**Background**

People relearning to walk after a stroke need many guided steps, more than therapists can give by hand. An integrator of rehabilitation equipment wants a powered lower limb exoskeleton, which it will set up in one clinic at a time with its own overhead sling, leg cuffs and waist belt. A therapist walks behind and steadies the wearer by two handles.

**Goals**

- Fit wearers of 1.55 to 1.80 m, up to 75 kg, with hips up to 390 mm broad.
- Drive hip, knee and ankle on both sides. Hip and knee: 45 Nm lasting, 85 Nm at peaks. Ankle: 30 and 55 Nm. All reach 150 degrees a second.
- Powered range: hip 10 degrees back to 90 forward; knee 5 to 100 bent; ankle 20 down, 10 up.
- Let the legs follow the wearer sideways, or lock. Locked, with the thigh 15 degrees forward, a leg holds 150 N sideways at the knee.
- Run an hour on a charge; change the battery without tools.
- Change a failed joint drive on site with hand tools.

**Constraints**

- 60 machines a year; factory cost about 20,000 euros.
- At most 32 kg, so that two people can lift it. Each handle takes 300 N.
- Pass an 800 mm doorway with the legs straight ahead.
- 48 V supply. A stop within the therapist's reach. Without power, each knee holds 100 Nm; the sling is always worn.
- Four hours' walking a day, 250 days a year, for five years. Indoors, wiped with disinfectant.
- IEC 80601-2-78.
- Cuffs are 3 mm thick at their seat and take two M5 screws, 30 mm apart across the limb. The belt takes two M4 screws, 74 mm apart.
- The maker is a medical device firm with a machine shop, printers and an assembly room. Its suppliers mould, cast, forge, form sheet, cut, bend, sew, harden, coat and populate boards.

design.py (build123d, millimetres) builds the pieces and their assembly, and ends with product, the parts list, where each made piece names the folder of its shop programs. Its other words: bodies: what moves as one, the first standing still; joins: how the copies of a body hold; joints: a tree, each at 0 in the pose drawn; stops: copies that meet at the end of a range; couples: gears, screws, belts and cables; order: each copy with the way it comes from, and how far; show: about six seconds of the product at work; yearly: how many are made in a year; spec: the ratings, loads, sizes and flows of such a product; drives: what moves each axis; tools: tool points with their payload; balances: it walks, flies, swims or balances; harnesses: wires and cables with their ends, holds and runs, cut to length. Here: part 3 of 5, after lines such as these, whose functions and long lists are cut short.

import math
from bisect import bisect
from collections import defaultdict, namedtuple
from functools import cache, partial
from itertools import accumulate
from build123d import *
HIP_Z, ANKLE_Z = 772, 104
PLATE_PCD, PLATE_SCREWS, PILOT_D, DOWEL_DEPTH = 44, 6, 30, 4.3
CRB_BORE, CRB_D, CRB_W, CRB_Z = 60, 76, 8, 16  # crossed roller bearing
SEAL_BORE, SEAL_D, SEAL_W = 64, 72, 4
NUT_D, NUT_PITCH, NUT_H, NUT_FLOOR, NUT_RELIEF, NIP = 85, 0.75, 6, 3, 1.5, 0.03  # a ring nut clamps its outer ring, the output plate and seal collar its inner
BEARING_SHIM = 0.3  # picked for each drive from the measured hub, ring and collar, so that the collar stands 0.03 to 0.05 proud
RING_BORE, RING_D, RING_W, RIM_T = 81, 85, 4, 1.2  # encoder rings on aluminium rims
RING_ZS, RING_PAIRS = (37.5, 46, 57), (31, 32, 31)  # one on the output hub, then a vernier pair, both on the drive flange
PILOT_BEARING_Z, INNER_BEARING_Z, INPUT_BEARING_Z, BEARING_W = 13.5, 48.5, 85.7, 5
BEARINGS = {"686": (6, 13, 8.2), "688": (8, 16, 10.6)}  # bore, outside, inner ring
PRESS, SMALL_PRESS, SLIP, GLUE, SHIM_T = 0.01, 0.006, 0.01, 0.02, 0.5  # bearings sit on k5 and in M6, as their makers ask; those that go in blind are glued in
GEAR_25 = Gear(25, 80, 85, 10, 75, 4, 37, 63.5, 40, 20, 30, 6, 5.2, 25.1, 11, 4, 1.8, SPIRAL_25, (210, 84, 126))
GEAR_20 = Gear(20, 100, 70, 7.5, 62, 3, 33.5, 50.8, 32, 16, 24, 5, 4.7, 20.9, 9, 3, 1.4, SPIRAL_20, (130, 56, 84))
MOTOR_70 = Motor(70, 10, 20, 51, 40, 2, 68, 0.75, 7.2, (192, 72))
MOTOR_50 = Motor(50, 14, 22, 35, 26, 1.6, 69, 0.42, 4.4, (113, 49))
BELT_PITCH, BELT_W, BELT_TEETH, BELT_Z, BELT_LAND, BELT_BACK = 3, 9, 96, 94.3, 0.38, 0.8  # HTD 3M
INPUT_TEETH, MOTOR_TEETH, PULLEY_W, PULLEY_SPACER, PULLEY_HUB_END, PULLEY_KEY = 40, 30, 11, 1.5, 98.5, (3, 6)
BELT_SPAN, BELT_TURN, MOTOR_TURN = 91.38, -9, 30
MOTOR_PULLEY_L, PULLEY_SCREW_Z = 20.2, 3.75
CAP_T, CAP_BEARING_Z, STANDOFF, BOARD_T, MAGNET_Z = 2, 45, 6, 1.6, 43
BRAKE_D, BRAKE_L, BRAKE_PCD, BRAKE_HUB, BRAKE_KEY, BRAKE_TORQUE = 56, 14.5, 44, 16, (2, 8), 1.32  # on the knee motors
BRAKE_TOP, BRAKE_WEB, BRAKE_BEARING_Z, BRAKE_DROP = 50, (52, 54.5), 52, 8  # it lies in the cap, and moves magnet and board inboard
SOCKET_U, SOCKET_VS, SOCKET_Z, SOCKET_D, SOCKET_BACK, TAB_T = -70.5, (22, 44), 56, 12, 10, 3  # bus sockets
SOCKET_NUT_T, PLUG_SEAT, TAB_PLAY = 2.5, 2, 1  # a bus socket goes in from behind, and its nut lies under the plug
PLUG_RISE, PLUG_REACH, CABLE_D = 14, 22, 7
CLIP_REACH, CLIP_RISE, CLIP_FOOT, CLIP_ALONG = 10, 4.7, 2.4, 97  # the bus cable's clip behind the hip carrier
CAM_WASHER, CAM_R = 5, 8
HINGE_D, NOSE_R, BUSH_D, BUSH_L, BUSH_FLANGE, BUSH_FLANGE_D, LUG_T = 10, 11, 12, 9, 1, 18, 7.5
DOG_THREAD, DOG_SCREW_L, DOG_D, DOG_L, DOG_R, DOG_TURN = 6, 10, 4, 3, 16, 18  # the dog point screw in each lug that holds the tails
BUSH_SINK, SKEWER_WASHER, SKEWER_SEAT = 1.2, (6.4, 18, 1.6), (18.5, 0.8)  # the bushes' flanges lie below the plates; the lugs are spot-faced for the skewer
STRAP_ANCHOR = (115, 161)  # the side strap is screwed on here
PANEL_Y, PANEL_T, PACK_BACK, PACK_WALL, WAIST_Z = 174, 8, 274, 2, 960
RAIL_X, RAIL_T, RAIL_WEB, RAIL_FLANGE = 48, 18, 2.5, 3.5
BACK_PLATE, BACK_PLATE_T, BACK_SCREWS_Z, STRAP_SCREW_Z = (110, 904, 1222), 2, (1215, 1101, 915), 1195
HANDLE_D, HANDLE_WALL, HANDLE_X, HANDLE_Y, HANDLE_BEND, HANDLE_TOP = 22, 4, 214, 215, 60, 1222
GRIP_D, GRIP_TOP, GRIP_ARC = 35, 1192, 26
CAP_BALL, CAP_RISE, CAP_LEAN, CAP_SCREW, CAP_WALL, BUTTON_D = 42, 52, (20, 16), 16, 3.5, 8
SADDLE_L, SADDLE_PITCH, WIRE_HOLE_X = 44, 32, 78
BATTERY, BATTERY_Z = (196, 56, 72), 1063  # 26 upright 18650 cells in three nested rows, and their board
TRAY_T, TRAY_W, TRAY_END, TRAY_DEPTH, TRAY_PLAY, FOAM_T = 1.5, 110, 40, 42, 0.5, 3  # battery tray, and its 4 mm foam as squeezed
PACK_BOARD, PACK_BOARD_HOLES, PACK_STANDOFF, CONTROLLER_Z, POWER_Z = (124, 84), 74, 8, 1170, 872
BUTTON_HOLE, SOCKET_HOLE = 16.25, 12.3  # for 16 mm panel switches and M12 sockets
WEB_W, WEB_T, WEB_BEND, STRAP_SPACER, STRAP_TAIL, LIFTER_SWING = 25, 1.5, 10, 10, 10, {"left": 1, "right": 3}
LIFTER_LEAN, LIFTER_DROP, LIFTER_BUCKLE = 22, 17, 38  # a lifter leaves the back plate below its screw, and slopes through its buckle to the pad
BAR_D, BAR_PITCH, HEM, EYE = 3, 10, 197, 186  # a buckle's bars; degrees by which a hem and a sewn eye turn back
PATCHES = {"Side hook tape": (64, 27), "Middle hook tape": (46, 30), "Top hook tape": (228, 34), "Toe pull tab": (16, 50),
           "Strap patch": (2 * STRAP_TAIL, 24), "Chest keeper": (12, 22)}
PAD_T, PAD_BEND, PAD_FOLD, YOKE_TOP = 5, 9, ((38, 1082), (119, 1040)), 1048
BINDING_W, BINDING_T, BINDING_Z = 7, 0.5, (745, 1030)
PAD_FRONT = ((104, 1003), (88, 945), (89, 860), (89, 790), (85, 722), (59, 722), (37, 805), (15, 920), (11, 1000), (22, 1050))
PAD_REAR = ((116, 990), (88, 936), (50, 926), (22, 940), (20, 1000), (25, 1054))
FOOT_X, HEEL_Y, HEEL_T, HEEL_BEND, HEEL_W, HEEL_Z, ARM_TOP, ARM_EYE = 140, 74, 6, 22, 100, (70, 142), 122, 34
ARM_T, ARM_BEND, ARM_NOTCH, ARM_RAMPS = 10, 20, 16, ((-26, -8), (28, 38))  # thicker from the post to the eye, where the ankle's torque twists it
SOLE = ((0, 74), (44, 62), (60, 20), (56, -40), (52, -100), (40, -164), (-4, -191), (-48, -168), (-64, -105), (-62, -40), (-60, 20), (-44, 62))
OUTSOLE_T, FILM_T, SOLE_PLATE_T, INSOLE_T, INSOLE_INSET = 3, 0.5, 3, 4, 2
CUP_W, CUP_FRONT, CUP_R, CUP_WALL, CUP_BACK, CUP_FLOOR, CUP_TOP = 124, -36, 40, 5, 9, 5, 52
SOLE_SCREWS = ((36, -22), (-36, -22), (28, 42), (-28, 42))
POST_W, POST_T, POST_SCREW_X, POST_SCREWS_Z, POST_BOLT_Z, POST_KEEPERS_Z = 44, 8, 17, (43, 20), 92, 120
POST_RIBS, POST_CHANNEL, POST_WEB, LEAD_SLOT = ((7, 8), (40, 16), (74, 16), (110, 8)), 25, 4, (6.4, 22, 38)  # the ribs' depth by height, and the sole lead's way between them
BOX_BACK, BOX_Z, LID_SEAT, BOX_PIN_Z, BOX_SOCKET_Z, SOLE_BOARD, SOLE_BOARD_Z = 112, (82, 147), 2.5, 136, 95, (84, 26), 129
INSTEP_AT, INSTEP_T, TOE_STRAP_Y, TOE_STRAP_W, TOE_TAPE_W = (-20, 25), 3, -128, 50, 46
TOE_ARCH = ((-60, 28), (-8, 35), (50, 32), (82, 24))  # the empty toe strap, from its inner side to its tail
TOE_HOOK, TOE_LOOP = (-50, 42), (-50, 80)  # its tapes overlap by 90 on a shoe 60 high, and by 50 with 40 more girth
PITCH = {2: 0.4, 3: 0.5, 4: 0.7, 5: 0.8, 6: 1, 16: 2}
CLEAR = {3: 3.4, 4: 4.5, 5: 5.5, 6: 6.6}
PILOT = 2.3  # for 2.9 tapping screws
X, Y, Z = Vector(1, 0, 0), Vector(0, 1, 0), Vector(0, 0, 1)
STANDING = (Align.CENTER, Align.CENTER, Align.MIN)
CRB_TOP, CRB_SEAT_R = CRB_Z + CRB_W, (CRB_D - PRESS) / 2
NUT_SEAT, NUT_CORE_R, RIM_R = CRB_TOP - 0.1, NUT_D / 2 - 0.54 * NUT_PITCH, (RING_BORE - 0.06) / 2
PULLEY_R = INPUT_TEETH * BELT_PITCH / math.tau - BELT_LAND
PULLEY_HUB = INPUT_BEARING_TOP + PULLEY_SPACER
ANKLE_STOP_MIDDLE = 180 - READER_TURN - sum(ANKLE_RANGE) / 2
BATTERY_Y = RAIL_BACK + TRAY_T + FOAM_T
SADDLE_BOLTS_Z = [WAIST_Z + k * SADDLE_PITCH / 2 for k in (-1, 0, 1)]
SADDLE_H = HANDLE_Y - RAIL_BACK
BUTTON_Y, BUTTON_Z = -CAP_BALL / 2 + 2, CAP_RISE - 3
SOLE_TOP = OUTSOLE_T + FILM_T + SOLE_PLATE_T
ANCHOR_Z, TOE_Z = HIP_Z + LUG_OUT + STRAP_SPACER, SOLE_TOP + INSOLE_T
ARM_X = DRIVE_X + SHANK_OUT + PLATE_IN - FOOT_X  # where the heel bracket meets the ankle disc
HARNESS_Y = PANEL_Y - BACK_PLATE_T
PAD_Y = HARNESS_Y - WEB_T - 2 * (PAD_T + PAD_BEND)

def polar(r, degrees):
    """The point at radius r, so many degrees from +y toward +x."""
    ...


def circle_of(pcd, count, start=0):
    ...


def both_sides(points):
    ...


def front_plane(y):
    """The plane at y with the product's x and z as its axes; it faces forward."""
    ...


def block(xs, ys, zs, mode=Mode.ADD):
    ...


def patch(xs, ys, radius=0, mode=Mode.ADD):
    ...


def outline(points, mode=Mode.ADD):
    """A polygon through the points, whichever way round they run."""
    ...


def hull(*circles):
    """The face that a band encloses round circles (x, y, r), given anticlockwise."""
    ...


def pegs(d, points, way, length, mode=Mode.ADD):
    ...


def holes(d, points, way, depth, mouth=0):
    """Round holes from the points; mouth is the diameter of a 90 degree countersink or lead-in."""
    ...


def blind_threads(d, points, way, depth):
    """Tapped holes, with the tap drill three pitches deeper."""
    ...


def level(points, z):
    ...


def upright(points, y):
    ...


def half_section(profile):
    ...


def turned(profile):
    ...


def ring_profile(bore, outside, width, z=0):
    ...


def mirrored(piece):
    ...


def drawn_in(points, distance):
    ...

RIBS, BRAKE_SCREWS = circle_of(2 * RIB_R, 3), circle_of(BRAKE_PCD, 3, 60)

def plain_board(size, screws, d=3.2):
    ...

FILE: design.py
def make_handle_tube():
    rise = HANDLE_TOP - WAIST_Z
    with BuildPart() as tube:
        with BuildLine(Plane.XZ) as path:
            FilletPolyline((-HANDLE_X, rise), (-HANDLE_X, 0), (HANDLE_X, 0), (HANDLE_X, rise), radius=HANDLE_BEND)
        with BuildSketch(Plane((-HANDLE_X, 0, rise))):
            Circle(HANDLE_D / 2)
            Circle(HANDLE_D / 2 - HANDLE_WALL, mode=Mode.SUBTRACT)
        sweep(path=path.line)
        holes(CLEAR[5], upright(both_sides([(RAIL_X, 0)]), -HANDLE_D), Y, 2 * HANDLE_D)
        holes(6, upright(both_sides([(WIRE_HOLE_X, 0)]), 0), Y, HANDLE_D)
        holes(3, upright(both_sides([(HANDLE_X, GRIP_TOP + CAP_SCREW - WAIST_Z)]), 0), Y, HANDLE_D)
    return tube.part


def make_handle_saddle():
    """Half a tube clamp; the tube lies along z."""
    with BuildPart() as saddle:
        with BuildSketch():
            patch((-SADDLE_L / 2, SADDLE_L / 2), (0.4, SADDLE_H), 2)
            Circle(HANDLE_D / 2, mode=Mode.SUBTRACT)
        extrude(amount=7, both=True)
        holes(CLEAR[5], [(z - WAIST_Z, 0, 0) for z in SADDLE_BOLTS_Z], Y, SADDLE_H)
    return saddle.part


def make_handle_cap():
    """A head that leans back from its neck, with the therapist's button in front."""
    ball, back = Vector(0, 0, CAP_RISE), Vector(0, *CAP_LEAN)
    with BuildPart() as cap:
        Cone(GRIP_D / 2 - 1, GRIP_D / 2 - 1.5, CAP_RISE, align=STANDING)
        with BuildSketch(Plane.YZ):  # two ears under the head, with a seam that runs on down the neck
            outline([(-12, 8), (-15, 8), (-19, 28), (-17, CAP_RISE - 10), (-12, CAP_RISE - 10)])
        extrude(amount=4, both=True)
        block((-1.2, 1.2), (-25, -14.5), (18, CAP_RISE - 15), Mode.SUBTRACT)
        block((-0.4, 0.4), (-25, -15), (0, 18), Mode.SUBTRACT)
        for wall, mode in ((0, Mode.ADD), (CAP_WALL, Mode.SUBTRACT)):
            with BuildSketch(Plane(ball, x_dir=back, z_dir=X)):
                add(hull((0, 0, CAP_BALL / 2 - wall), (back.length, 0, CAP_BALL / 2 - 1 - wall)))
                patch((-50, 80), (-50, 0), mode=Mode.SUBTRACT)
            revolve(axis=Axis(ball, back), mode=mode)
        pegs(11.5, [(0, BUTTON_Y, BUTTON_Z)], Y, 8)
        holes(12, [(0, BUTTON_Y, BUTTON_Z)], -Y, 5)
        holes(HANDLE_D + 0.3, [(0, 0, 0)], Z, HANDLE_TOP - GRIP_TOP, HANDLE_D + 1.5)
        holes(HANDLE_D - 3, [(0, 0, 0)], Z, CAP_RISE + 6)
        holes(BUTTON_D + 0.2, [(0, BUTTON_Y, BUTTON_Z)], Y, 14)
        holes(CLEAR[3], [(0, 0, CAP_SCREW)], Y, 20)
        holes(6.4, [(0, 14, CAP_SCREW)], Y, 10)
    return cap.part


PACK_BOARD_SCREWS = both_sides([(RAIL_X, side * PACK_BOARD_HOLES / 2) for side in (1, -1)])

def make_controller_board():
    return plain_board(PACK_BOARD, PACK_BOARD_SCREWS)


def make_power_board():
    return plain_board(PACK_BOARD, PACK_BOARD_SCREWS)


# ======== Harness


def fabric_patch(name, hole=0):
    with BuildPart() as tape:
        with BuildSketch():
            RectangleRounded(*PATCHES[name], 1)
        extrude(amount=WEB_T)
        if hole:
            holes(hole, [(0, 0)], Z, WEB_T)
    return tape.part


def make_side_hook_tape():
    return fabric_patch("Side hook tape")


def make_middle_hook_tape():
    return fabric_patch("Middle hook tape")


def make_top_hook_tape():
    return fabric_patch("Top hook tape")


def make_toe_hook_tape():
    return webbing(STRAPS["Toe hook tape"])


def make_toe_loop_tape():
    return webbing(STRAPS["Toe loop tape"])


def make_toe_pull_tab():
    return fabric_patch("Toe pull tab")


def make_chest_keeper():
    return fabric_patch("Chest keeper")


def make_strap_patch():
    """It is box-stitched on a strap round its screw, and a washer clamps both layers."""
    return fabric_patch("Strap patch", CLEAR[5])


YOKE_SCREWS = both_sides([(RAIL_X, z) for z in BACK_SCREWS_Z[1:]])


def make_harness_yoke():
    """Both pads are sewn to it, and four screws hold it on the back plate."""
    width, low, _ = BACK_PLATE
    with BuildPart() as yoke:
        with BuildSketch():
            patch((-width / 2 - 3, width / 2 + 3), (low, BACK_SCREWS_Z[1] + 12), 4)
            patch((10 - RAIL_X, RAIL_X - 10), (YOKE_TOP, 1300), 20, Mode.SUBTRACT)
        extrude(amount=WEB_T)
        holes(CLEAR[5], YOKE_SCREWS, Z, WEB_T)
    return yoke.part


def pad_leaf(points):
    """One leaf of a shoulder pad in the front view, from the fold's outer end round to its inner."""
    with BuildSketch() as leaf:
        outline([*PAD_FOLD, *points])
        fillet([v for v in leaf.vertices() if (round(v.X), round(v.Y)) in points and 730 < v.Y], 14)
    return leaf.sketch


@cache
def make_left_shoulder_pad():
    """It rises from the back plate, flops forward and hangs down."""
    start, end = (Vector(*p, PAD_T + PAD_BEND) for p in PAD_FOLD)
    with BuildPart() as pad:
        extrude(pad_leaf(PAD_REAR), amount=PAD_T)
        extrude(Plane.XY.offset(PAD_T + 2 * PAD_BEND) * pad_leaf(PAD_FRONT), amount=PAD_T)
        with BuildSketch(Plane(start, x_dir=Z, z_dir=end - start)):
            Circle(PAD_BEND + PAD_T)
            Circle(PAD_BEND, mode=Mode.SUBTRACT)
            patch((-30, 30), (0, 30), mode=Mode.SUBTRACT)
        extrude(amount=(end - start).length)
    return pad.part


def make_right_shoulder_pad():
    return mirrored(make_left_shoulder_pad())


def pad_binding(edge):
    """The tape on the inner (0) or outer (1) edge of a pad's front; the right pad takes it turned over."""
    with BuildPart() as tape:
        with BuildSketch() as both:
            add(pad_leaf(PAD_FRONT))
            offset(amount=-BINDING_W, mode=Mode.SUBTRACT)
            patch((0, 200), BINDING_Z, mode=Mode.INTERSECT)
        extrude(both.faces().sort_by(Axis.X)[edge], amount=BINDING_T, dir=Z)
    return tape.part


def make_inner_pad_binding():
    return pad_binding(0)


def make_outer_pad_binding():
    return pad_binding(1)


# A strap lies with its underside through the points, and starts with its upper face toward "up". At a point with a fourth number it turns back by so many degrees, round a buckle's bar.
# It may have a screw hole (distance from its start, diameter), and a hem, which turns its end back until it lies on the strap again
Strap = namedtuple("Strap", "points up width hole radius hem", defaults=(-Y, WEB_W, None, WEB_BEND, 0))
Fold = namedtuple("Fold", "at skew angle radius")


def strap_folds(strap):
    """The strap's length and its folds: where each starts on the middle line, how it slants, how far it turns, and its inner radius."""
    points = [Vector(*p[:3]) for p in strap.points]
    here, way, up, run, folds = points[0], (points[1] - points[0]).normalized(), Vector(strap.up), 0, []
    for corner, goal, (_, _, _, *loop) in zip(points[1:], points[2:], strap.points[1:]):
        corner = here + way * (corner - here).dot(way)
        onward = -way if loop else (goal - corner).normalized()
        axis = up.cross(way - onward).normalized()
        across = axis.cross(up)
        angle, bend = (math.radians(*loop), BAR_D / 2) if loop else (math.atan2(onward.dot(up), onward.dot(across)), strap.radius)
        skew, radius = math.asin(axis.dot(way)), bend + (WEB_T if angle > 0 else 0)
        straight = (corner - here).length - (0 if loop else radius * math.tan(abs(angle) / 2) / math.cos(skew))
        allowance = abs(angle) * (bend + WEB_T / 2)
        folds.append(Fold(run + straight, skew, angle, bend))
        here += way * straight + axis * allowance * math.tan(skew) + across * radius * math.sin(abs(angle)) + up * math.copysign(radius * (1 - math.cos(angle)), angle)
        way, up, run = onward, up * math.cos(angle) - across * math.sin(angle), run + straight + allowance / math.cos(skew)
    run += (points[-1] - here).dot(way)
    if angle := math.radians(strap.hem):
        folds.append(Fold(run, 0, angle, BAR_D / 2))
        run += abs(angle) * (BAR_D + WEB_T) / 2 + (BAR_D / 2 * (1 - math.cos(angle)) - 0.1) / abs(math.sin(angle))
    return run, folds


def strap_start(strap):
    return Plane(strap.points[0], x_dir=Vector(*strap.points[1]) - Vector(*strap.points[0]), z_dir=strap.up).location


def strap_frames(strap):
    """Where the flat strap lies for each straight stretch."""
    frames = [strap_start(strap)]
    for fold in strap_folds(strap)[1]:
        frames.append(frames[-1] * folded(fold, 1))
    return frames


def fold_centre(fold):
    return fold.radius + WEB_T if fold.angle > 0 else -fold.radius


def folded(fold, share):
    """What this share of a fold does to the flat beyond it."""
    line, angle = Pos(fold.at, 0) * Rot(Z=-math.degrees(fold.skew)), fold.angle * share
    centre = fold_centre(fold)
    return line * Pos(Z=centre) * Rot(Y=-math.degrees(angle)) * Pos(-abs(angle) * (fold.radius + WEB_T / 2), 0, -centre) * line.inverse()


def webbing(strap):
    (length, folds), frames, half = strap_folds(strap), strap_frames(strap), strap.width / 2
    cut = lambda frame, at, skew=0: [(frame * Pos(at + y * math.tan(skew), y, z)).position for y, z in ((-half, 0), (half, 0), (half, WEB_T), (-half, WEB_T))]
    straight = lambda a, b: [Face(Wire.make_polygon([a[k - 1], a[k], b[k], b[k - 1]])) for k in range(4)]
    last, end = cut(frames[0], 0), cut(frames[-1], length)
    faces = [Face(Wire.make_polygon(corners)) for corners in (last, end)]
    for fold, frame in zip(folds, frames):
        run = abs(fold.angle) * (fold.radius + WEB_T / 2) / math.cos(fold.skew)
        cuts = [cut(frame * folded(fold, k / 6), fold.at + run * k / 6, fold.skew) for k in range(7)]
        faces += [*straight(last, cuts[0]), *Shell.make_loft([Wire.make_polygon(corners) for corners in cuts]).faces()]
        last = cuts[-1]
    with BuildPart() as web:
        add(Solid(Shell([*faces, *straight(last, end)])))
        if strap.hole:
            with Locations(frames[0] * Pos(strap.hole[0], 0)):
                Cylinder(strap.hole[1] / 2, 4 * WEB_T, mode=Mode.SUBTRACT)
    return web.part


def from_anchor(side, turn, reach):
    """A side strap's first two points: behind its screw, and where it falls over the clamp."""
    return [(side * (STRAP_ANCHOR[0] + x), STRAP_ANCHOR[1] - y, ANCHOR_Z) for x, y in (polar(-STRAP_TAIL, turn), polar(reach, turn))]


def on_slope(under, along=None, out=None):
    """A point so far under a lifter's slope: so far along it, or so far out from the back plate."""
    sin, cos = polar(1, LIFTER_LEAN)
    along = (out + under * cos) / sin if out else along
    return 0, under * cos - along * sin, -LIFTER_DROP - along * cos - under * sin


def under_toe_strap(layers, start, end):
    """The line so many layers under the toe strap's arch, from one x to the other."""
    corners = [Vector(*p) for p in TOE_ARCH]
    normals = [(b - a).normalized().cross(Z) for a, b in zip(corners, corners[1:])]
    line = [p + (m + n) * (layers * WEB_T / (1 + m.dot(n))) for p, m, n in zip(corners, normals[:1] + normals, normals + normals[-1:])]
    at = lambda x: next(a + (b - a) * ((x - a.X) / (b.X - a.X)) for a, b in zip(line, line[1:]) if x <= b.X)
    return [(p.X, 0, p.Y) for p in (at(start), *(p for p in line if start < p.X < end), at(end))]


PAD_OUT, REAR_RUN = HARNESS_Y - PAD_Y, BAR_D + WEB_T
TAIL_OUT = PAD_OUT + 2 * WEB_T + 0.1
TOE_UP = Vector(TOE_ARCH[0][1] - TOE_ARCH[1][1], 0, TOE_ARCH[1][0] - TOE_ARCH[0][0]).normalized()
STRAPS = {
    "Lifter tab": Strap([(0, 0, 14), on_slope(0, 0), on_slope(0, LIFTER_BUCKLE)], width=24, hole=(14, 5.5), hem=-EYE),
    "Lifter strap": Strap([(0, -PAD_OUT, -160), on_slope(REAR_RUN, out=PAD_OUT), (*on_slope(REAR_RUN, LIFTER_BUCKLE + BAR_PITCH), 180), on_slope(-WEB_T, out=TAIL_OUT), (0, -TAIL_OUT, -386)], width=24, hem=-HEM),
    "Left side strap": Strap([*from_anchor(1, -4, 49), (110, 102, 719), (147, 181, 494), (127, 115, 515), (85, 175, 589), (80, 147, 625), (78, 146, 659, -180), (82, 143, 628), (94, 112, 530)],
                             Z, hole=(STRAP_TAIL, 5.5), radius=5, hem=HEM),
    "Right side strap": Strap([*from_anchor(-1, 24, 57), (-150, 93, 709), (-160, 150, 583), (-122, 147, 518), (-80, 132, 572), (-78, 147, 622), (-78, 146, 658, -180), (-81, 143, 628), (-87, 104, 520)],
                              Z, hole=(STRAP_TAIL, 5.5), radius=5, hem=HEM),
    "Pad tab": Strap([(0, 0, 0), (0, 0, -70)], hem=-EYE),
    "Chest strap": Strap([(-46, PAD_Y - BINDING_T, 798), (10, PAD_Y - BINDING_T, 606)], width=22),
    "Chest tab": Strap([(29, PAD_Y + PAD_T + WEB_T, 880), (15, PAD_Y + PAD_T + WEB_T, 812)], width=14),
    "Toe strap": Strap([(-48, 0, TOE_Z + WEB_T), (-61, 0, TOE_Z + WEB_T), *upright(TOE_ARCH, 0)], -Z, TOE_STRAP_W, radius=4),
    "Toe tongue": Strap([(35, 0, TOE_Z + WEB_T), (48, 0, TOE_Z + WEB_T), *under_toe_strap(3, TOE_HOOK[0], 48)[::-1]], -Z, TOE_STRAP_W, radius=4),
    "Toe hook tape": Strap(under_toe_strap(2, *TOE_HOOK), TOE_UP, TOE_TAPE_W, radius=4),
    "Toe loop tape": Strap(under_toe_strap(1, *TOE_LOOP), TOE_UP, TOE_TAPE_W, radius=4),
}


def make_lifter_tab():
    return webbing(STRAPS["Lifter tab"])


def make_lifter_strap():
    return webbing(STRAPS["Lifter strap"])


def make_left_side_strap():
    return webbing(STRAPS["Left side strap"])


def make_right_side_strap():
    return webbing(STRAPS["Right side strap"])


def make_pad_tab():
    return webbing(STRAPS["Pad tab"])


def make_chest_strap():
    return webbing(STRAPS["Chest strap"])


def make_chest_tab():
    return webbing(STRAPS["Chest tab"])


def make_toe_strap():
    return webbing(STRAPS["Toe strap"])


def make_toe_tongue():
    return webbing(STRAPS["Toe tongue"])


# ======== Foot


def sole_plan(inset=0):
    with BuildSketch() as plan:
        with BuildLine():
            Spline(*drawn_in([Vector(*p) for p in SOLE], -inset), periodic=True)
        make_face()
    return plan.sketch


def sole_layer(thickness, hole_d, notched=False):
    """The other foot takes the same piece turned over."""
    with BuildPart() as layer:
        extrude(sole_plan(), amount=thickness, dir=Z)
        holes(hole_d, SOLE_SCREWS, Z, thickness)
        if notched:  # for the sensor's lead
            block((-LEAD_SLOT[0] / 2, LEAD_SLOT[0] / 2), (HEEL_Y - POST_WEB, HEEL_Y + 3), (0, thickness), Mode.SUBTRACT)
    return layer.part


def make_outsole():
    return sole_layer(OUTSOLE_T, 10)


def make_sole_plate():
    return sole_layer(SOLE_PLATE_T, CLEAR[4], True)


def make_insole():
    with BuildPart() as insole:
        extrude(sole_plan(INSOLE_INSET), amount=INSOLE_T, dir=Z)
        block((-100, 100), (CUP_FRONT - 0.5, 100), (-1, 10), Mode.SUBTRACT)
    return insole.part


def cup_plan(inset):
    """Inside, the back wall is thicker than the sides."""
    with BuildSketch() as plan:
        patch((inset - CUP_W / 2, CUP_W / 2 - inset), (CUP_FRONT, HEEL_Y - inset - (CUP_BACK - CUP_WALL) * bool(inset)))
        fillet(plan.vertices().group_by(Axis.Y)[-1], CUP_R - inset)
    return plan.sketch


POST_SCREWS, POST_KEEPERS = (both_sides([(POST_SCREW_X, z) for z in zs]) for zs in (POST_SCREWS_Z, [POST_KEEPERS_Z]))
POST_DEPTH = max(depth for _, depth in POST_RIBS)


def make_heel_cup():
    with BuildPart() as cup:
        extrude(Plane.XY.offset(SOLE_TOP) * cup_plan(0), amount=CUP_TOP - SOLE_TOP)
        extrude(Plane.XY.offset(SOLE_TOP + CUP_FLOOR) * cup_plan(CUP_WALL), amount=CUP_TOP, mode=Mode.SUBTRACT)
        with BuildSketch(Plane.YZ) as side:  # the walls fall toward the instep
            outline([(CUP_FRONT, 0), (CUP_FRONT, 34), (40, CUP_TOP), (HEEL_Y, CUP_TOP), (HEEL_Y, 0)])
            fillet(side.vertices().sort_by_distance((CUP_FRONT, 34))[0], 12)
        extrude(amount=CUP_W, both=True, mode=Mode.INTERSECT)
        holes(4, level(SOLE_SCREWS, SOLE_TOP), Z, CUP_FLOOR)
        holes(CLEAR[5], upright(POST_SCREWS, HEEL_Y), -Y, CUP_BACK)
        with BuildSketch(front_plane(HEEL_Y)):  # the sole lead rises here, under the post
            patch((-LEAD_SLOT[0] / 2, LEAD_SLOT[0] / 2), (0, LEAD_SLOT[2] - 4), 3.1)
        extrude(amount=POST_WEB - 0.5, mode=Mode.SUBTRACT)
        with BuildSketch(Plane.XY.offset(SOLE_TOP)):
            patch((-29, 29), (CUP_FRONT + 8, 34), 10)
        extrude(amount=CUP_FLOOR / 2, mode=Mode.SUBTRACT)
        holes(5, [(-CUP_W, *INSTEP_AT)], X, 2 * CUP_W)
    return cup.part


def make_heel_pad():
    with BuildPart() as pad:
        extrude(cup_plan(CUP_WALL + 4), amount=2)
    return pad.part


def make_heel_post():
    """A channel in the front view, z forward from the heel bracket's back."""
    (width, *slot), low, xs = LEAD_SLOT, POST_RIBS[0][0], (-POST_CHANNEL / 2, POST_CHANNEL / 2)
    with BuildPart() as post:
        with BuildSketch():
            patch((-POST_W / 2, POST_W / 2), (low, HEEL_Z[1]), 4)
            patch((-width / 2, width / 2), slot, 3.1, Mode.SUBTRACT)
        extrude(amount=-POST_DEPTH)
        with BuildSketch(Plane.YZ) as side:
            outline([(low, 0), *((z, -depth) for z, depth in POST_RIBS), (HEEL_Z[1], -POST_T), (HEEL_Z[1], 0)])
            fillet([v for v in side.vertices() if low + 1 < v.X < HEEL_Z[1] - 1], 20)
        extrude(amount=POST_W, both=True, mode=Mode.INTERSECT)
        for zs, floor in (((-20, 200), POST_T), ((low + 6, POST_BOLT_Z - 9), POST_WEB)):
            with BuildSketch(Plane.XY.offset(-floor)):
                patch(xs, zs, 6)
            extrude(amount=-POST_DEPTH, mode=Mode.SUBTRACT)
        holes(5, POST_SCREWS, -Z, POST_DEPTH)
        holes(6, [(0, POST_BOLT_Z)], -Z, POST_T)
        holes(CLEAR[5], POST_KEEPERS, -Z, POST_T)
        holes(5.2, [(-POST_W, BOX_PIN_Z, -POST_T / 2)], X, 2 * POST_W)
    return post.part


BOX_SCREWS, LID_SCREWS = (both_sides([(HEEL_W / 2 - 6, y)]) for y in (HEEL_Y - HEEL_T / 2, BOX_BACK - 6))


def ankle_screws():
    """As y and z of the foot."""
    return [(-u, ANKLE_Z - v) for u, v in circle_of(PLATE_PCD, PLATE_SCREWS, ANKLE_STOP_MIDDLE)]


@cache
def make_left_heel_bracket():
    low, high, half = *HEEL_Z, HEEL_W / 2
    (x0, x1), (y0, y1) = ARM_RAMPS
    with BuildPart() as bracket:
        with BuildSketch(Plane.XY.offset(low)) as plan:
            inside = [(ARM_X - HEEL_T, y0), (ARM_X - ARM_T, y1), (ARM_X - ARM_T, HEEL_Y - ARM_T), (x1, HEEL_Y - ARM_T), (x0, HEEL_Y - HEEL_T)]
            outline([(-half, HEEL_Y - HEEL_T), (-half, HEEL_Y), (ARM_X, HEEL_Y), (ARM_X, -ARM_EYE), (ARM_X - HEEL_T, -ARM_EYE), *inside])
            for corner, radius in zip([(ARM_X, HEEL_Y), *inside], (HEEL_BEND, 10, 10, ARM_BEND, 10, 10)):
                fillet(plan.vertices().sort_by_distance(corner)[0], radius)
        extrude(amount=high - low)
        fillet(bracket.edges().filter_by(Axis.Y).sort_by_distance((-half, HEEL_Y, low))[0], 12)
        with BuildSketch(front_plane(y1)):  # it stands taller only under the heel box
            patch((half - 1, 120), (ARM_TOP, 180), ARM_NOTCH)
        extrude(amount=-HEEL_Y, mode=Mode.SUBTRACT)
        with BuildSketch(Plane.YZ.offset(ARM_X)):  # the eye on the ankle disc
            patch((-ARM_EYE - 1, y1), (low - 1, high))
            add(hull((0, ANKLE_Z, ARM_EYE), (y1, low + 6, 6), (y1, ARM_TOP - 6, 6)), mode=Mode.SUBTRACT)
        extrude(amount=-half, mode=Mode.SUBTRACT)
        holes(CLEAR[5], [(ARM_X, y, z) for y, z in ankle_screws()], -X, HEEL_T)
        holes(CLEAR[6], [(0, HEEL_Y, POST_BOLT_Z)], -Y, HEEL_T)
        holes(12, [(0, HEEL_Y - HEEL_T, POST_BOLT_Z)], -Y, ARM_T)
        holes(5, upright(POST_KEEPERS, HEEL_Y), -Y, ARM_T)
        blind_threads(3, level(BOX_SCREWS, high), -Z, 8)
    return bracket.part


def make_right_heel_bracket():
    return mirrored(make_left_heel_bracket())


SOLE_BOARD_SCREWS, SOLE_BOARD_Y = both_sides([(SOLE_BOARD[0] / 2 - 4.5, 0)]), BOX_BACK - 10


def box_plan(front, z, wall=0):
    with BuildSketch(Plane.XY.offset(z)) as plan:
        patch((wall - HEEL_W / 2, HEEL_W / 2 - wall), (front, BOX_BACK - wall))
        chamfer(plan.vertices().group_by(Axis.Y)[-1], 5 - wall / 2)
    return plan.sketch


def make_heel_lid():
    """Its front screws go into the heel bracket, its rear ones into the box; each sits in an open corner."""
    low, high = HEEL_Z[1], BOX_Z[1]
    with BuildPart() as lid:
        extrude(box_plan(HEEL_Y - HEEL_T - 2, low), amount=high - low)
        fillet(lid.edges().group_by(Axis.Z)[-1], 1.5)
        block((-HEEL_W / 2 + 4, HEEL_W / 2 - 4), (HEEL_Y + 4, SOLE_BOARD_Y + 0.5), (low, low + 1), Mode.SUBTRACT)  # clear of the board
        with BuildSketch(Plane.XY.offset(low + LID_SEAT)):
            for spots, way in ((BOX_SCREWS, -1), (LID_SCREWS, 1)):
                with Locations([(x + math.copysign(6.5, x), y + way * 6.5) for x, y in spots]):
                    RectangleRounded(20, 20, 3.5)
        extrude(amount=high - low, mode=Mode.SUBTRACT)
        holes(CLEAR[3], level(BOX_SCREWS + LID_SCREWS, low), Z, LID_SEAT)
    return lid.part


def make_heel_box():
    low, high, half = BOX_Z[0], HEEL_Z[1], HEEL_W / 2
    with BuildPart() as box:
        extrude(box_plan(HEEL_Y, low), amount=high - low)
        extrude(box_plan(HEEL_Y, low + 2, 2), amount=high - low, mode=Mode.SUBTRACT)
        for x, y in LID_SCREWS:
            pegs(6.8, [(x, y, high)], -Z, 11)
            block((x, math.copysign(half - 1, x)), (y - 3.4, y + 1), (high - 11, high))
        holes(PILOT, level(LID_SCREWS, high), -Z, 9)
        block((-POST_W / 2 - 0.5, POST_W / 2 + 0.5), (HEEL_Y, HEEL_Y + POST_DEPTH), (low - 1, low + 3), Mode.SUBTRACT)  # the sole sensor's lead comes up between the post's ribs
        for side in (1, -1):  # the cross screw draws these ribs against the post
            block((side * (POST_W / 2 + 0.1), side * (half - 1)), (HEEL_Y, HEEL_Y + POST_T + 2), (BOX_PIN_Z - 5, high))
        spots = [(x, SOLE_BOARD_Y, SOLE_BOARD_Z) for x, _ in SOLE_BOARD_SCREWS]
        pegs(7, spots, Y, 9)
        holes(PILOT, spots, Y, 8.4)
        holes(5.4, [(-HEEL_W, HEEL_Y + POST_T / 2, BOX_PIN_Z)], X, 2 * HEEL_W)
        holes(SOCKET_HOLE, [(0, BOX_BACK, BOX_SOCKET_Z)], -Y, 2)
    return box.part


def make_sole_board():
    return plain_board(SOLE_BOARD, SOLE_BOARD_SCREWS)


# ======== Bought parts

SCREW_HEADS = {  # kind: standard, and by thread the head's diameter and height and the key
    "Cap screw": ("ISO4762", {2: (3.8, 2, 1.5), 3: (5.5, 3, 2.5), 4: (7, 4, 3), 5: (8.5, 5, 4), 6: (10, 6, 5)}),
    "Button screw": ("ISO7380", {3: (5.7, 1.65, 2), 4: (7.6, 2.2, 2.5), 5: (9.5, 2.75, 3), 6: (10.5, 3.3, 4)}),
    "Countersunk screw": ("ISO10642", {5: (11.2, 3.1, 3)}),
    "Set screw": ("ISO4026", {3: (3, 0, 1.5), 4: (4, 0, 2), 6: (6, 0, 3)}),
    "Tapping screw": ("TAPPING", {2.9: (5.5, 2.4, 2), 3.9: (7.4, 3.1, 2.5)})}


def screw(kind, d, length):
    head, high, key = SCREW_HEADS[kind][1][d]
    shank = [(0, -length), (d / 2, -length, 0.12 * d)]
    top = {"Cap screw": [(d / 2, 0), (head / 2, 0), (head / 2, high, 0.08 * d), (0, high)],
           "Countersunk screw": [(d / 2, -high), (head / 2, 0), (0, 0)],
           "Set screw": [(d / 2, 0), (0, 0)]}.get(kind, [(d / 2, 0), (head / 2, 0), (head / 2, 0.2 * high), (0.4 * head, 0.65 * high), (0.62 * key, high), (0, high)])
    with BuildPart() as piece:
        revolve(half_section(shank + top), Axis.Z)
        with BuildSketch(Plane.XY.offset(top[-1][1])):
            RegularPolygon(key / 2, 6, major_radius=False)
        extrude(amount=-0.45 * d, mode=Mode.SUBTRACT)
    return piece.part


def nut(d, flats, high, collar=0):
    with BuildPart() as piece:
        with BuildSketch():
            RegularPolygon(flats / 2, 6, major_radius=False)
        extrude(amount=high)
        if collar:
            with Locations((0, 0, high)):
                Cone(0.47 * flats, 0.4 * flats, collar, align=STANDING)
        holes(d, [(0, 0, 0)], Z, high + collar)
    return piece.part


def standoff(length, d=3, flats=5, tapped=None):
    with BuildPart() as piece:
        with BuildSketch():
            RegularPolygon(flats / 2, 6, major_radius=False)
        extrude(amount=length)
        pegs(d, [(0, 0, 0)], -Z, 7)
        holes(d, [(0, 0, length)], -Z, tapped or length - 1)
    return piece.part


def ring(bore, outside, width, z=0):
    return turned(ring_profile(bore, outside, width, z))


def bearing_rings(size):
    bore, outside, shoulder = BEARINGS[size]
    race = shoulder / 2 + 0.03
    outer = [(race, 0.3), (outside / 2 - 0.9, 0.3), (outside / 2 - 0.9, 0), (outside / 2, 0), (outside / 2, BEARING_W), (outside / 2 - 0.9, BEARING_W), (outside / 2 - 0.9, BEARING_W - 0.3), (race, BEARING_W - 0.3)]
    return ring(bore, shoulder, BEARING_W), turned(outer)


def crossed_roller_rings():
    pitch, middle = (CRB_BORE + CRB_D) / 4, CRB_W / 2
    track = lambda r: [(r, 0), (r, middle - 2.4), (r + 2.4, middle), (r, middle + 2.4), (r, CRB_W)]
    return turned([(CRB_BORE / 2, 0), *track(pitch - 0.1), (CRB_BORE / 2, CRB_W)]), turned([(CRB_D / 2, 0), *track(pitch), (CRB_D / 2, CRB_W)])


def circular_spline(gear):
    with BuildPart() as spline:
        Cylinder(gear.d / 2, gear.width, align=STANDING)
        chamfer(spline.edges().filter_by(GeomType.CIRCLE), 0.01 * gear.d)
        Hole(0.501 * gear.pitch_d)  # the fine teeth are drawn as smooth faces
        with PolarLocations(gear.pcd / 2, 12):
            Hole(gear.screw / 2 + 0.25)
    return spline.part


def flexspline(gear):
    r, t, low, b = 0.4965 * gear.pitch_d, 0.012 * gear.pitch_d, gear.proud + gear.width - gear.length, gear.boss / 2
    with BuildPart() as cup:
        revolve(half_section([(0, low), (b, low), (b, low + t / 2), (r - 4 * t, low + t / 2), (r - t / 2, low + 4 * t), (r - t / 2, -t), (r, 0), (r, gear.width), (r - 1.5 * t, gear.width),
                              (r - 1.5 * t, low + 4.5 * t), (r - 4.5 * t, low + 1.5 * t), (b, low + 1.5 * t), (b, low + 7 * t), (0, low + 7 * t)]), Axis.Z)
        Hole(gear.bore / 2)
        with PolarLocations(gear.boss_pcd / 2, 8):
            Hole(CLEAR[gear.boss_screw] / 2)
    return cup.part


def wave_generator(gear):
    ball, mid, top = 0.07 * gear.pitch_d, 0.41 * gear.pitch_d, gear.width + gear.proud
    with BuildPart() as plug:
        Cylinder(0.475 * gear.pitch_d, gear.width - 0.3, align=STANDING)
        revolve(half_section(ring_profile(2 * mid - 0.8 * ball, 2 * mid + 0.8 * ball, gear.width, gear.width / 2)), Axis.Z, mode=Mode.SUBTRACT)
        with Locations((0, 0, gear.width / 2)), PolarLocations(mid, 23):
            Sphere(ball / 2)
        Cylinder(gear.hub / 2, top, align=STANDING)
        Hole(gear.shaft / 2)
        block((-gear.key / 2, gear.key / 2), (0, gear.shaft / 2 + gear.key_h), (0, top), Mode.SUBTRACT)
        for way in (X, -Y):
            holes(gear.screw, [(0, 0, top - gear.proud / 2)], way, gear.hub / 2)
    return plug.part


def parallel_key(width, length, form):
    with BuildPart() as key:
        with BuildSketch(Plane.XZ):
            SlotOverall(length, width, rotation=90) if form == "A" else Rectangle(width, length)
        extrude(amount=-width)
    return key.part


def winding_end(motor):
    """Height and radius at which the phase leads leave."""
    return motor.stack_top - (motor.length + motor.stack) / 2, motor.d / 2 - 4


def stator(motor):
    top, low, turns = motor.stack_top, motor.stack_top - motor.stack, (motor.length - motor.stack) / 2
    inner, outer = motor.gap_d / 2 + 1.3, motor.d / 2 - motor.rim
    return turned([(motor.gap_d / 2, low), (inner, low), (inner, low - turns, 1.2), (outer, low - turns, 1.2), (outer, low), (motor.d / 2, low), (motor.d / 2, top), (outer, top),
                   (outer, top + turns, 1.2), (inner, top + turns, 1.2), (inner, top), (motor.gap_d / 2, top)])


def rotor(motor):
    return ring(motor.bore, motor.gap_d - 1.2, motor.stack + 4, motor.stack_top - motor.stack - 2)


def brake_body():
    """Coil, springs, armature and friction disc; it lets go when the coil has current."""
    low = BRAKE_TOP - BRAKE_L
    with BuildPart() as body:
        revolve(half_section([(BRAKE_HUB / 2 + 0.05, low), (BRAKE_D / 2, low, 0.5), (BRAKE_D / 2, BRAKE_TOP, 0.3), (BRAKE_HUB / 2 + 0.05, BRAKE_TOP)]), Axis.Z)
        holes(CLEAR[3], level(BRAKE_SCREWS, low), Z, BRAKE_L)
        holes(6, level(BRAKE_SCREWS, low), Z, 3)
    return body.part


def brake_hub():
    with BuildPart() as hub:
        add(ring(8.02, BRAKE_HUB, BRAKE_L - 4, BRAKE_TOP - BRAKE_L + 2))
        block((-BRAKE_KEY[0] / 2, BRAKE_KEY[0] / 2), (0, 5), (0, BRAKE_TOP), Mode.SUBTRACT)
    return hub.part


def belt_grooves(teeth, z, width):
    with BuildSketch(mode=Mode.PRIVATE) as groove:
        outline([(0.3, 1), (-1.28, 0.92), (-1.28, -0.92), (0.3, -1)])
        fillet(groove.vertices().sort_by(Axis.X)[:2], 0.88)
    with BuildSketch(Plane.XY.offset(z)) as grooves, PolarLocations(teeth * BELT_PITCH / math.tau - BELT_LAND, teeth):
        add(groove.sketch)
    extrude(grooves.sketch, amount=width, dir=Z, mode=Mode.SUBTRACT)


def motor_pulley():
    r, hub, flange = MOTOR_TEETH * BELT_PITCH / math.tau - BELT_LAND, 7.5, 1.2
    with BuildPart() as pulley:
        revolve(half_section([(4, 0), (10, 0), (10, hub), (16, hub), (16, hub + flange), (r, hub + flange), (r, MOTOR_PULLEY_L - flange), (16, MOTOR_PULLEY_L - flange), (16, MOTOR_PULLEY_L), (4, MOTOR_PULLEY_L)]), Axis.Z)
        belt_grooves(MOTOR_TEETH, hub + flange, MOTOR_PULLEY_L - hub - 2 * flange)
        for way in (X, Y):
            holes(4.06, [(0, 0, PULLEY_SCREW_Z)], way, 11)
    return pulley.part


def input_pulley():
    low, high = BELT_Z - PULLEY_W / 2, BELT_Z + PULLEY_W / 2
    with BuildPart() as pulley:
        revolve(half_section([(4.01, PULLEY_HUB), (13, PULLEY_HUB), (13, low), (PULLEY_R, low), (PULLEY_R, high), (13, high), (13, PULLEY_HUB_END), (4.01, PULLEY_HUB_END)]), Axis.Z)
        belt_grooves(INPUT_TEETH, low, PULLEY_W)
        block((0, 5.4), (-PULLEY_KEY[0] / 2, PULLEY_KEY[0] / 2), (low, high), Mode.SUBTRACT)
    return pulley.part


def timing_belt():
    big, small = (teeth * BELT_PITCH / math.tau for teeth in (INPUT_TEETH, MOTOR_TEETH))
    lean = math.asin((big - small) / BELT_SPAN)

    def point(along, out):
        """So far along the right half of the pitch line, and so far outside it."""
        wrap, run = big * (math.pi / 2 + lean), BELT_SPAN * math.cos(lean)
        straight = min(max(along - wrap, 0), run) / run
        turn = min(along, wrap) / big + max(along - wrap - run, 0) / small
        r = big + (small - big) * straight + out
        return r * math.sin(turn), BELT_SPAN * straight - r * math.cos(turn)

    tooth = ((-0.85, 0.03), (-0.45, -1.1), (0.45, -1.1), (0.85, 0.03))
    half = [point(k * BELT_PITCH + u, depth - BELT_LAND) for k in range(BELT_TEETH // 2 + 1) for u, depth in tooth][2:-2]
    with BuildPart() as belt:
        with BuildSketch(Plane.XY.offset(BELT_Z)):
            add(hull((0, 0, big + BELT_BACK), (0, BELT_SPAN, small + BELT_BACK)))
            outline(both_sides(half), Mode.SUBTRACT)
        extrude(amount=BELT_W / 2, both=True)
    return belt.part


def dog_screw():
    """Its tip is z = 0."""
    with BuildPart() as piece:
        revolve(half_section([(0, 0), (DOG_D / 2, 0, 0.2), (DOG_D / 2, DOG_L), (DOG_THREAD / 2, DOG_L, 0.6), (DOG_THREAD / 2, DOG_SCREW_L), (0, DOG_SCREW_L)]), Axis.Z)
        with BuildSketch(Plane.XY.offset(DOG_SCREW_L)):
            RegularPolygon(DOG_THREAD / 4, 6, major_radius=False)
        extrude(amount=-0.45 * DOG_THREAD, mode=Mode.SUBTRACT)
    return piece.part


def cam_stud(length):
    """Stud, washer and barrel of a cam lever; the washer bears on z = 0."""
    with BuildPart() as stud:
        revolve(half_section([(0, -length), (3, -length, 0.6), (3, 0), (9, 0), (9, CAM_WASHER, 1.2), (3, CAM_WASHER), (3, CAM_WASHER + CAM_R + 6, 0.8), (0, CAM_WASHER + CAM_R + 6)]), Axis.Z)
        pegs(8, [(0, -8.2, CAM_WASHER + CAM_R)], Y, 16.4)
    return stud.part


def cam_lever():
    pivot = CAM_WASHER + CAM_R
    with BuildPart() as lever:
        with BuildSketch(Plane.XZ):
            with Locations((0, pivot - 0.6)):
                Circle(CAM_R - 0.6)
            add(hull((0, pivot, CAM_R - 1.5), (22, pivot + 1.5, 2.1)))
            SlotArc(Edge.make_three_point_arc((20, pivot + 1.8), (46, pivot - 1), (66, pivot + 3)), 4)
        extrude(amount=8, both=True)
        block((-10, 3.3), (-3.2, 3.2), (0, 30), Mode.SUBTRACT)
        holes(8.1, [(0, -9, pivot)], Y, 18)
    return lever.part


def panel_socket():
    return turned([(0, -SOCKET_BACK), (SOCKET_D / 2, -SOCKET_BACK, 0.5), (SOCKET_D / 2, 0), (8, 0), (8, 2), (SOCKET_D / 2, 2), (SOCKET_D / 2, 7), (4.5, 7), (4.5, 4), (0, 4)])


def bus_socket():
    """Its flange lies behind the wall."""
    flange = PLUG_SEAT - SOCKET_NUT_T - TAB_T
    return turned([(0, -SOCKET_BACK), (SOCKET_D / 2, -SOCKET_BACK, 0.5), (SOCKET_D / 2, flange - 2), (8, flange - 2), (8, flange), (SOCKET_D / 2, flange), (SOCKET_D / 2, 7), (4.5, 7), (4.5, 4), (0, 4)])


def cable_plug(elbow):
    """In its socket's frame; the cable leaves an elbow along x."""
    with BuildPart() as plug:
        back = [(6, PLUG_RISE + 6, 2), (0, PLUG_RISE + 6)] if elbow else [(6, 18), (4.5, PLUG_RISE + PLUG_REACH - 6), (0, PLUG_RISE + PLUG_REACH - 6)]
        revolve(half_section([(0, 7.6), (SOCKET_D / 2, 7.6), (SOCKET_D / 2, PLUG_SEAT), (7.5, PLUG_SEAT), (7.5, 8.4, 0.5), (6, 8.4), *back]), Axis.Z)
        if elbow:
            with Locations(Plane((0, 0, PLUG_RISE), z_dir=X)):
                Cone(5.2, 4.5, PLUG_REACH, align=STANDING)
    return plug.part


def cable_clip():
    """The cable runs along x, beside the screw."""
    with BuildPart() as clip:
        with BuildSketch(Plane.YZ):
            patch((-5, CLIP_REACH), (0, CLIP_FOOT))
            with Locations((CLIP_REACH, CLIP_RISE)):
                Circle(CLIP_RISE)
                Circle(CABLE_D / 2, mode=Mode.SUBTRACT)
        extrude(amount=5, both=True)
        holes(4.3, [(0, 0, 0)], Z, CLIP_FOOT)
    return clip.part


def stop_button():
    return turned([(0, -30), (8, -30), (8, 0), (10, 0), (10, 5), (6, 5), (6, 13), (15, 15), (15, 24, 1), (8, 27), (0, 27)])


def push_button(d, deep):
    return turned([(0, -deep), (d / 2, -deep), (d / 2, 0), (0.62 * d, 0), (0.62 * d, 1.6, 0.6), (0.3 * d, 1.6), (0.3 * d, 2.6, 0.4), (0, 2.6)])


def battery():
    width, depth, height = BATTERY
    with BuildPart() as pack:
        block((-width / 2, width / 2), (BATTERY_Y, BATTERY_Y + depth), (BATTERY_Z - height / 2, BATTERY_Z + height / 2))
        fillet(pack.edges().filter_by(Axis.X), 5)
    return pack.part


def battery_pad():
    with BuildPart() as pad:
        block((-50, 50), (BATTERY_Y - FOAM_T, BATTERY_Y), (BATTERY_Z - 10, BATTERY_Z + 10))
    return pad.part

def grip():
    """On the left handle, from the tube's middle."""
    centre = (HANDLE_X - HANDLE_BEND, HANDLE_BEND)
    with BuildPart() as sleeve:
        with BuildLine(Plane.XZ) as path:
            Line((HANDLE_X, GRIP_TOP - WAIST_Z), (HANDLE_X, HANDLE_BEND))
            CenterArc(centre, HANDLE_BEND, 0, -GRIP_ARC)
        with BuildSketch(Plane((HANDLE_X, 0, GRIP_TOP - WAIST_Z))):
            Circle(GRIP_D / 2)
            Circle(0.97 * HANDLE_D / 2, mode=Mode.SUBTRACT)  # stretched on
        sweep(path=path.line)
    return sleeve.part


def ladder_buckle():
    """A tab is sewn round the bar on the y axis. The strap comes from +x, turns forward round the next bar, and its tail jams under the lip."""
    half, front = WEB_W / 2 + 0.4, BAR_D / 2 + WEB_T
    with BuildPart() as buckle:
        with BuildSketch(Plane.XY.offset(-2.5)):
            patch((-7, 2 * BAR_PITCH + 3), (-half - 3, half + 3), 2.5)
            Rectangle(80, 2 * half, mode=Mode.SUBTRACT)
        extrude(amount=front + 5.5)
        pegs(BAR_D, [(x, -half - 1, 0) for x in (0, BAR_PITCH)], Y, 2 * half + 2)
        with BuildSketch(Plane.XY.offset(front)):  # lip and thumb tab
            with Locations((2 * BAR_PITCH, 0)):
                Ellipse(13, half + 1)
            patch((-20, BAR_PITCH + 6), (-20, 20), mode=Mode.SUBTRACT)
        extrude(amount=2.5)
    return buckle.part


def chest_buckle(width, length):
    """One half of a side release buckle; the webbing ends at x = 0."""
    with BuildPart() as buckle:
        with BuildSketch(Plane.XY.offset(-2.5)):
            patch((-8, 3), (-width / 2 - 5, width / 2 + 5), 3)
            patch((0, length), (-width / 2, width / 2), 3)
            patch((5, length - 3), (3 - width / 2, width / 2 - 3), 1, Mode.SUBTRACT)
        extrude(amount=5 + WEB_T)
        block((-9, 0.5), (-width / 2 - 0.3, width / 2 + 0.3), (0, WEB_T), Mode.SUBTRACT)
    return buckle.part


def instep_strap():
    """A padded ladder strap with its ratchet buckle; it swings about x."""
    half, leg, rise, band = CUP_W / 2, 20, 50, INSTEP_T
    with BuildPart() as strap:
        with BuildSketch(Plane.XZ):
            with Locations((0, leg)):
                Ellipse(half + band, rise + band)
                Ellipse(half, rise, mode=Mode.SUBTRACT)
            patch((-100, 100), (-60, leg), mode=Mode.SUBTRACT)
            for side in (1, -1):
                patch((side * half, side * (half + band)), (-9, leg))
            SlotArc(Edge.make_three_point_arc((0, leg + rise + band), (48, leg + rise - 1), (88, leg + rise - 12)), band)
        extrude(amount=12, both=True)
        with BuildSketch(Plane.XZ):  # the pad
            with Locations((0, leg)):
                Ellipse(half + 0.5, rise + 0.5)
                Ellipse(half - 4, rise - 4, mode=Mode.SUBTRACT)
            patch((-100, 100), (-60, leg + 16), mode=Mode.SUBTRACT)
        extrude(amount=21, both=True)
        for x in range(22, 58, 5):  # ladder teeth
            pegs(2.6, [(x, -9, leg + rise + band + 1.2 - x * x / 640)], Y, 18)
        with BuildSketch(Plane.XZ):  # ratchet, release and lever
            outline([(-34, leg + rise - 7), (14, leg + rise + 1), (16, leg + rise + 9), (6, leg + rise + 13), (2, leg + rise + 9), (-6, leg + rise + 14), (-20, leg + rise + 12), (-46, leg + rise + 4), (-45, leg + rise + 1), (-33, leg + rise + 2)])
        extrude(amount=15, both=True)
        block((-24, -9), (-9, 9), (leg + rise + 6, 100), Mode.SUBTRACT)
        pegs(4, [(x, -16.5, leg + rise + 7) for x in (-18, -5, 9)], Y, 33)
        holes(CLEAR[5], [(-CUP_W, 0, 0)], X, 2 * CUP_W)
    return strap.part


# ======== The parts list

PIECES, SHAPES = {}, {}
BLUE, BLACK, BRIGHT = "#4f9fc6 paint", "black anodised", "aluminium"
SHELLS = [f"{side} {joint} {half} shell" for side in ("Left", "Right") for joint in ("hip", "knee", "ankle") for half in ("outer", "inner")]
MADE = [
    ("ABS", BLUE, [*SHELLS, "Front panel", "Lumbar panel", "Upper housing", "Lumbar housing", "Battery door"]),
    ("ABS", "dark grey plastic", [*(f"{joint} {half} frame" for joint in ("Hip", "Knee", "Ankle") for half in ("outer", "inner", "end")), "Screw block", "Cover foot"]),
    ("resin", BLUE, ["Handle cap", "Heel box", "Heel lid"]),
    ("aluminium 7075-T6", BLACK, ["Drive chassis A", "Drive chassis B", "Left ankle chassis", "Right ankle chassis", "Left hip carrier", "Right hip carrier", "Left knee plate", "Right knee plate", "Ankle disc",
                                  "Rod sleeve A", "Rod sleeve B", "Left knee socket", "Right knee socket", "Left shank socket", "Right shank socket", "Rod clamp", "Hinge bracket", "Heel post",
                                  "Cuff block", "Cuff bar", "Cuff spacer", "Pelvis block", "Sole plate", "Left heel bracket", "Right heel bracket", "Heel cup", "Cuff shoe", "Socket plate"]),
    ("aluminium 7075-T6", BRIGHT, ["Gear housing", "Output hub", "Drive flange", "Ankle drive flange", "Bearing nut", "Rotor hub", "Ankle rotor hub", "Leg rod", "Pelvis rod", "Spine rail", "Clamp spacer"]),
    ("aluminium 6061-T6", BLACK, ["Handle saddle", "Socket angle"]),
    ("aluminium 6061-T6", BRIGHT, ["Motor can", "Ankle motor can", "Motor cap", "Ankle motor cap", "Rod knob", "Knee motor cap", "Bearing cover", "Ankle bearing cover", "Lock boss", "Lock bracket"]),
    ("alloy steel 42CrMo4", "#3a3a3c paint", ["Handle tube"]),
    ("aluminium 5052-H32", BLACK, ["Back plate"]),
    ("aluminium 5052-H32", BRIGHT, ["Battery tray"]),
    ("alloy steel 42CrMo4", "blackened steel", ["Torsion spring", "Ankle torsion spring"]),
    ("steel C45", "blackened steel", ["Hinge sleeve", "Guide key"]),
    ("alloy steel 42CrMo4", "steel", ["Input shaft", "Ankle input shaft", "Seal collar"]),
    ("stainless steel 303", "stainless steel", ["Motor shaft", "Knee motor shaft"]),
    ("stainless steel 304", "stainless steel", ["Cuff catch"]),
    ("rubber NR", "#38383e rubber", ["Outsole", "Insole", "Heel pad"]),
    ("fabric", "#1d1d22 fabric", [*PATCHES, *STRAPS, "Left shoulder pad", "Right shoulder pad", "Inner pad binding", "Outer pad binding", "Harness yoke"]),
    ("FR4", "green", ["Drive board", "Encoder board", "Sole board", "Controller board", "Power board"]),
    ("spring steel", "blackened steel", ["Clamp friction plate"]),
    ("stainless spring steel 301", "stainless steel", ["Lug friction plate"])]
for material, finish, names in MADE:
    for name in names:
        folder = name.lower().replace(" ", "_")
        PIECES[name], SHAPES[name] = {"folder": folder, "material": material, "finish": finish}, globals()["make_" + folder]


def thread(male, d, pitch, start, end):
    spot = lambda p: list(p) if isinstance(p, tuple) else [0, 0, p]
    return {"male": male, "d": d, "pitch": pitch, "from": spot(start), "to": spot(end)}


PIECES["Leg rod"]["threads"] = [thread(False, 16, 2, 0, 18)]
PIECES["Rod knob"]["threads"] = [thread(True, 16, 2, -3, -13)]
PIECES["Gear housing"]["threads"] = [thread(False, NUT_D, NUT_PITCH, CRB_TOP + NUT_H, NUT_SEAT + NUT_RELIEF)]
PIECES["Bearing nut"]["threads"] = [thread(True, NUT_D, NUT_PITCH, CRB_TOP + NUT_H - 0.5, CRB_TOP + 0.5)]


def buy(name, sold_as, shape, material=None, finish=None, grams=None, **more):
    PIECES[name] = {"bought": sold_as, **{key: value for key, value in dict(material=material, finish=finish, grams=grams).items() if value}, **more}
    SHAPES[name] = shape


def buy_gear(gear):
    sold_as = f"strain wave reducer, cup component set {gear.size}, {gear.ratio} to 1, {63 if gear is GEAR_25 else 40} N m"
    for name, shape, grams in zip(("Circular spline", "Flexspline", "Wave generator"), (circular_spline, flexspline, wave_generator), gear.grams):
        buy(f"{name} {gear.size}", sold_as, partial(shape, gear), "alloy steel", "steel", grams)
    PIECES[f"Wave generator {gear.size}"]["threads"] = [thread(False, gear.screw, PITCH[gear.screw], *((0, -d / 2, gear.width + gear.proud / 2) for d in (gear.shaft, gear.hub)))]


def buy_motor(motor):
    sold_as = f"frameless torque motor {motor.d} x {motor.stack}, bore {motor.bore}, {motor.torque} N m, 48 V {motor.amps} A, with winding thermistor"
    buy(f"Stator {motor.d}", sold_as, partial(stator, motor), "laminated steel and copper", "copper", motor.grams[0])
    buy(f"Rotor {motor.d}", sold_as, partial(rotor, motor), "steel with neodymium magnets", "nickel", motor.grams[1])


def buy_bearing(size):
    buy(f"Bearing {size} inner ring", f"BEARING {size}", lambda: bearing_rings(size)[0])
    buy(f"Bearing {size} outer ring", f"BEARING {size}", lambda: bearing_rings(size)[1])


def buy_cam_lever(length):
    sold_as = f"quick release cam lever with stud M6 x {length}"
    buy(f"Cam stud {length}", sold_as, partial(cam_stud, length), "stainless steel", "stainless steel", round(10 + 0.2 * length), threads=[thread(True, 6, 1, 18 - length, -length)])
    buy(f"Cam lever {length}", sold_as, cam_lever, "aluminium", "#2c2c30 paint", 17)


for gear_size, motor_size, bearing_size in zip((GEAR_25, GEAR_20), (MOTOR_70, MOTOR_50), BEARINGS):
    buy_gear(gear_size)
    buy_motor(motor_size)
    buy_bearing(bearing_size)
for key_size in ((4, 10, "A"), (3, 10, "A"), (*BRAKE_KEY, "A"), (*PULLEY_KEY, "B")):
    buy("Key {}x{}".format(*key_size), "parallel key DIN 6885 {2} {0} x {0} x {1}".format(*key_size), partial(parallel_key, *key_size), "steel", "steel")
CRB = f"slim crossed roller bearing {CRB_BORE} x {CRB_D} x {CRB_W}, split inner ring, static 8.7 kN"
buy("Output bearing inner ring", CRB, lambda: crossed_roller_rings()[0], "bearing steel", "steel", 45)
buy("Output bearing outer ring", CRB, lambda: crossed_roller_rings()[1], "bearing steel", "steel", 45)
BRAKE = f"spring-applied brake {BRAKE_D} x {BRAKE_L}, bore 8 with keyway, {BRAKE_TORQUE} N m, 48 V 7 W"
buy("Brake body", BRAKE, brake_body, "steel and copper", "zinc steel", 148)
buy("Brake hub", BRAKE, brake_hub, "steel", "steel", 12)
buy("Lip seal", f"rotary shaft seal {SEAL_BORE} x {SEAL_D} x {SEAL_W}, NBR", partial(ring, SEAL_BORE, SEAL_D + 0.2, SEAL_W), "rubber", "black rubber", 6)
for pole_pairs in RING_PAIRS:
    buy(f"Encoder ring {pole_pairs}", f"multipole encoder magnet ring {RING_BORE} x {RING_D} x {RING_W}, {pole_pairs} pole pairs, bonded NdFeB", partial(ring, RING_BORE, RING_D, RING_W), "bonded magnet", "dark grey plastic", 11)
buy("Encoder magnet", "MAGNET 6x2.5", partial(ring, 0, 6, 2.5))
buy("Motor pulley", "timing pulley HTD 3M, 30 teeth, 9 mm belt, bore 8", motor_pulley, "aluminium 6061", BRIGHT, 24, threads=[thread(False, 4, 0.7, (4, 0, PULLEY_SCREW_Z), (10, 0, PULLEY_SCREW_Z))])
buy("Input pulley", f"timing pulley HTD 3M, {INPUT_TEETH} teeth, 9 mm belt, recessed, bore 8 with keyway 3", input_pulley, "aluminium 7075", BRIGHT, 23)
buy("Timing belt", f"timing belt round-tooth 3 mm, 9 wide, endless, {BELT_TEETH * BELT_PITCH} long, {BELT_TEETH} teeth", timing_belt, "rubber", "black rubber", 6, flexible=True)
buy("Shaft washer", "large washer 3.2 x 12 x 0.8", partial(ring, 3.2, 12, 0.8), "steel", "zinc steel")
for standoff_length in (STANDOFF, PACK_STANDOFF, STANDOFF + BRAKE_DROP):
    buy(f"Standoff {standoff_length}", f"hexagon standoff M3 x {standoff_length}, male and female", partial(standoff, standoff_length), "brass", "brass",
        threads=[thread(True, 3, 0.5, 0, -7), thread(False, 3, 0.5, standoff_length, 1)])
for dowel_d, dowel_length in ((4, 20), (5, 12), (5, 18)):  # m6, in reamed or ground holes
    buy(f"Dowel {dowel_d}x{dowel_length}", f"ISO2338 {dowel_d}x{dowel_length}", partial(turned, [(0, 0), (dowel_d / 2, 0, dowel_d / 10), (dowel_d / 2, dowel_length, dowel_d / 10), (0, dowel_length)]))
buy("Shim ring", f"shim ring 8 x 14 x {SHIM_T}, steel, DIN 988", partial(ring, 8.05, 14, SHIM_T), "steel", "steel")
buy("Bearing shim", f"precision shim ring {CRB_BORE} x {SEAL_BORE}, from a set of 0.24 to 0.5 in steps of 0.02", partial(ring, CRB_BORE + 0.1, SEAL_BORE, BEARING_SHIM), "steel", "steel")
buy("Pulley spacer", f"bearing spacer 8 x 11 x {PULLEY_SPACER}, steel", partial(ring, 8.05, 11, PULLEY_SPACER), "steel", "steel")
buy("Lock nut M6", "ISO7040 M6", partial(nut, 6, 10, 5.2, 1.8))
buy("Lock nut M5", "ISO7040 M5", partial(nut, 5, 8, 4.7, 1.5))
buy("Thumb screw", "flat knurled thumb screw M5 x 110, head 26", partial(turned, [(0, -110), (2.5, -110, 0.5), (2.5, 0), (3.6, 0), (3.6, 18), (13, 18, 1), (13, 25, 1), (0, 25)]), "steel", "blackened steel", 28,
    threads=[thread(True, 5, 0.8, -95, -110)])
buy("Hinge bush", "flanged composite bush 10 x 12 x 9, flange 18", partial(turned, [(HINGE_D / 2, BUSH_FLANGE - BUSH_L), (BUSH_D / 2 + 0.02, BUSH_FLANGE - BUSH_L, 0.3), (BUSH_D / 2 + 0.02, 0), (BUSH_FLANGE_D / 2, 0), (BUSH_FLANGE_D / 2, BUSH_FLANGE), (HINGE_D / 2, BUSH_FLANGE)]),
    "bronze", "bronze", 4)
buy("Dog screw", f"socket set screw with dog point M{DOG_THREAD} x {DOG_SCREW_L}, DIN 915, 45H", dog_screw, "alloy steel", "blackened steel",
    threads=[thread(True, DOG_THREAD, PITCH[DOG_THREAD], DOG_L, DOG_SCREW_L)])
buy("Skewer washer", "large washer {} x {} x {}".format(*SKEWER_WASHER), partial(ring, *SKEWER_WASHER), "steel", "blackened steel")
buy("Strap spacer", "aluminium round spacer M5 x 10, plain, outside 15", partial(ring, 5.3, 15, STRAP_SPACER), "aluminium", BLACK)
buy("Washer M5", "ISO7089 M5", partial(ring, 5.3, 10, 1), finish="stainless steel")
buy("Strap washer", "large washer 5.3 x 15 x 1.2", partial(ring, 5.3, 15, 1.2), "steel", "blackened steel")
buy("Panel spacer", "aluminium spacer 4.3 x 8 x 18", partial(ring, 4.3, 8, RAIL_T), "aluminium", BRIGHT)
buy("Belt post", f"steel hexagon standoff M4 x {RAIL_T}, 8 across flats, male and female", partial(standoff, RAIL_T, 4, 8, 12), "steel", "blackened steel",
    threads=[thread(True, 4, 0.7, 0, -7), thread(False, 4, 0.7, RAIL_T, RAIL_T - 12)])
buy("Cable clip", "P-clip for 7 mm cable, 10 wide, hole 4.3", cable_clip, "pa6", "black plastic", 1)
buy("Bus socket", "M12 hybrid panel socket, rear mounting, 2 x 12 A and 4 x 2 A, 60 V", bus_socket, "brass", "nickel", 10, threads=[thread(True, 12, 1, PLUG_SEAT - SOCKET_NUT_T - TAB_T + 0.5, 7)])
buy("Charging socket", "M12 power panel socket, 2 poles, 12 A 60 V", panel_socket, "brass", "nickel", 10, threads=[thread(True, 12, 1, -0.5, -SOCKET_BACK)])
buy("Socket nut", "panel nut M12 x 1", partial(nut, 12, 15, SOCKET_NUT_T), "brass", "nickel", 2, threads=[thread(False, 12, 1, 0, SOCKET_NUT_T)])
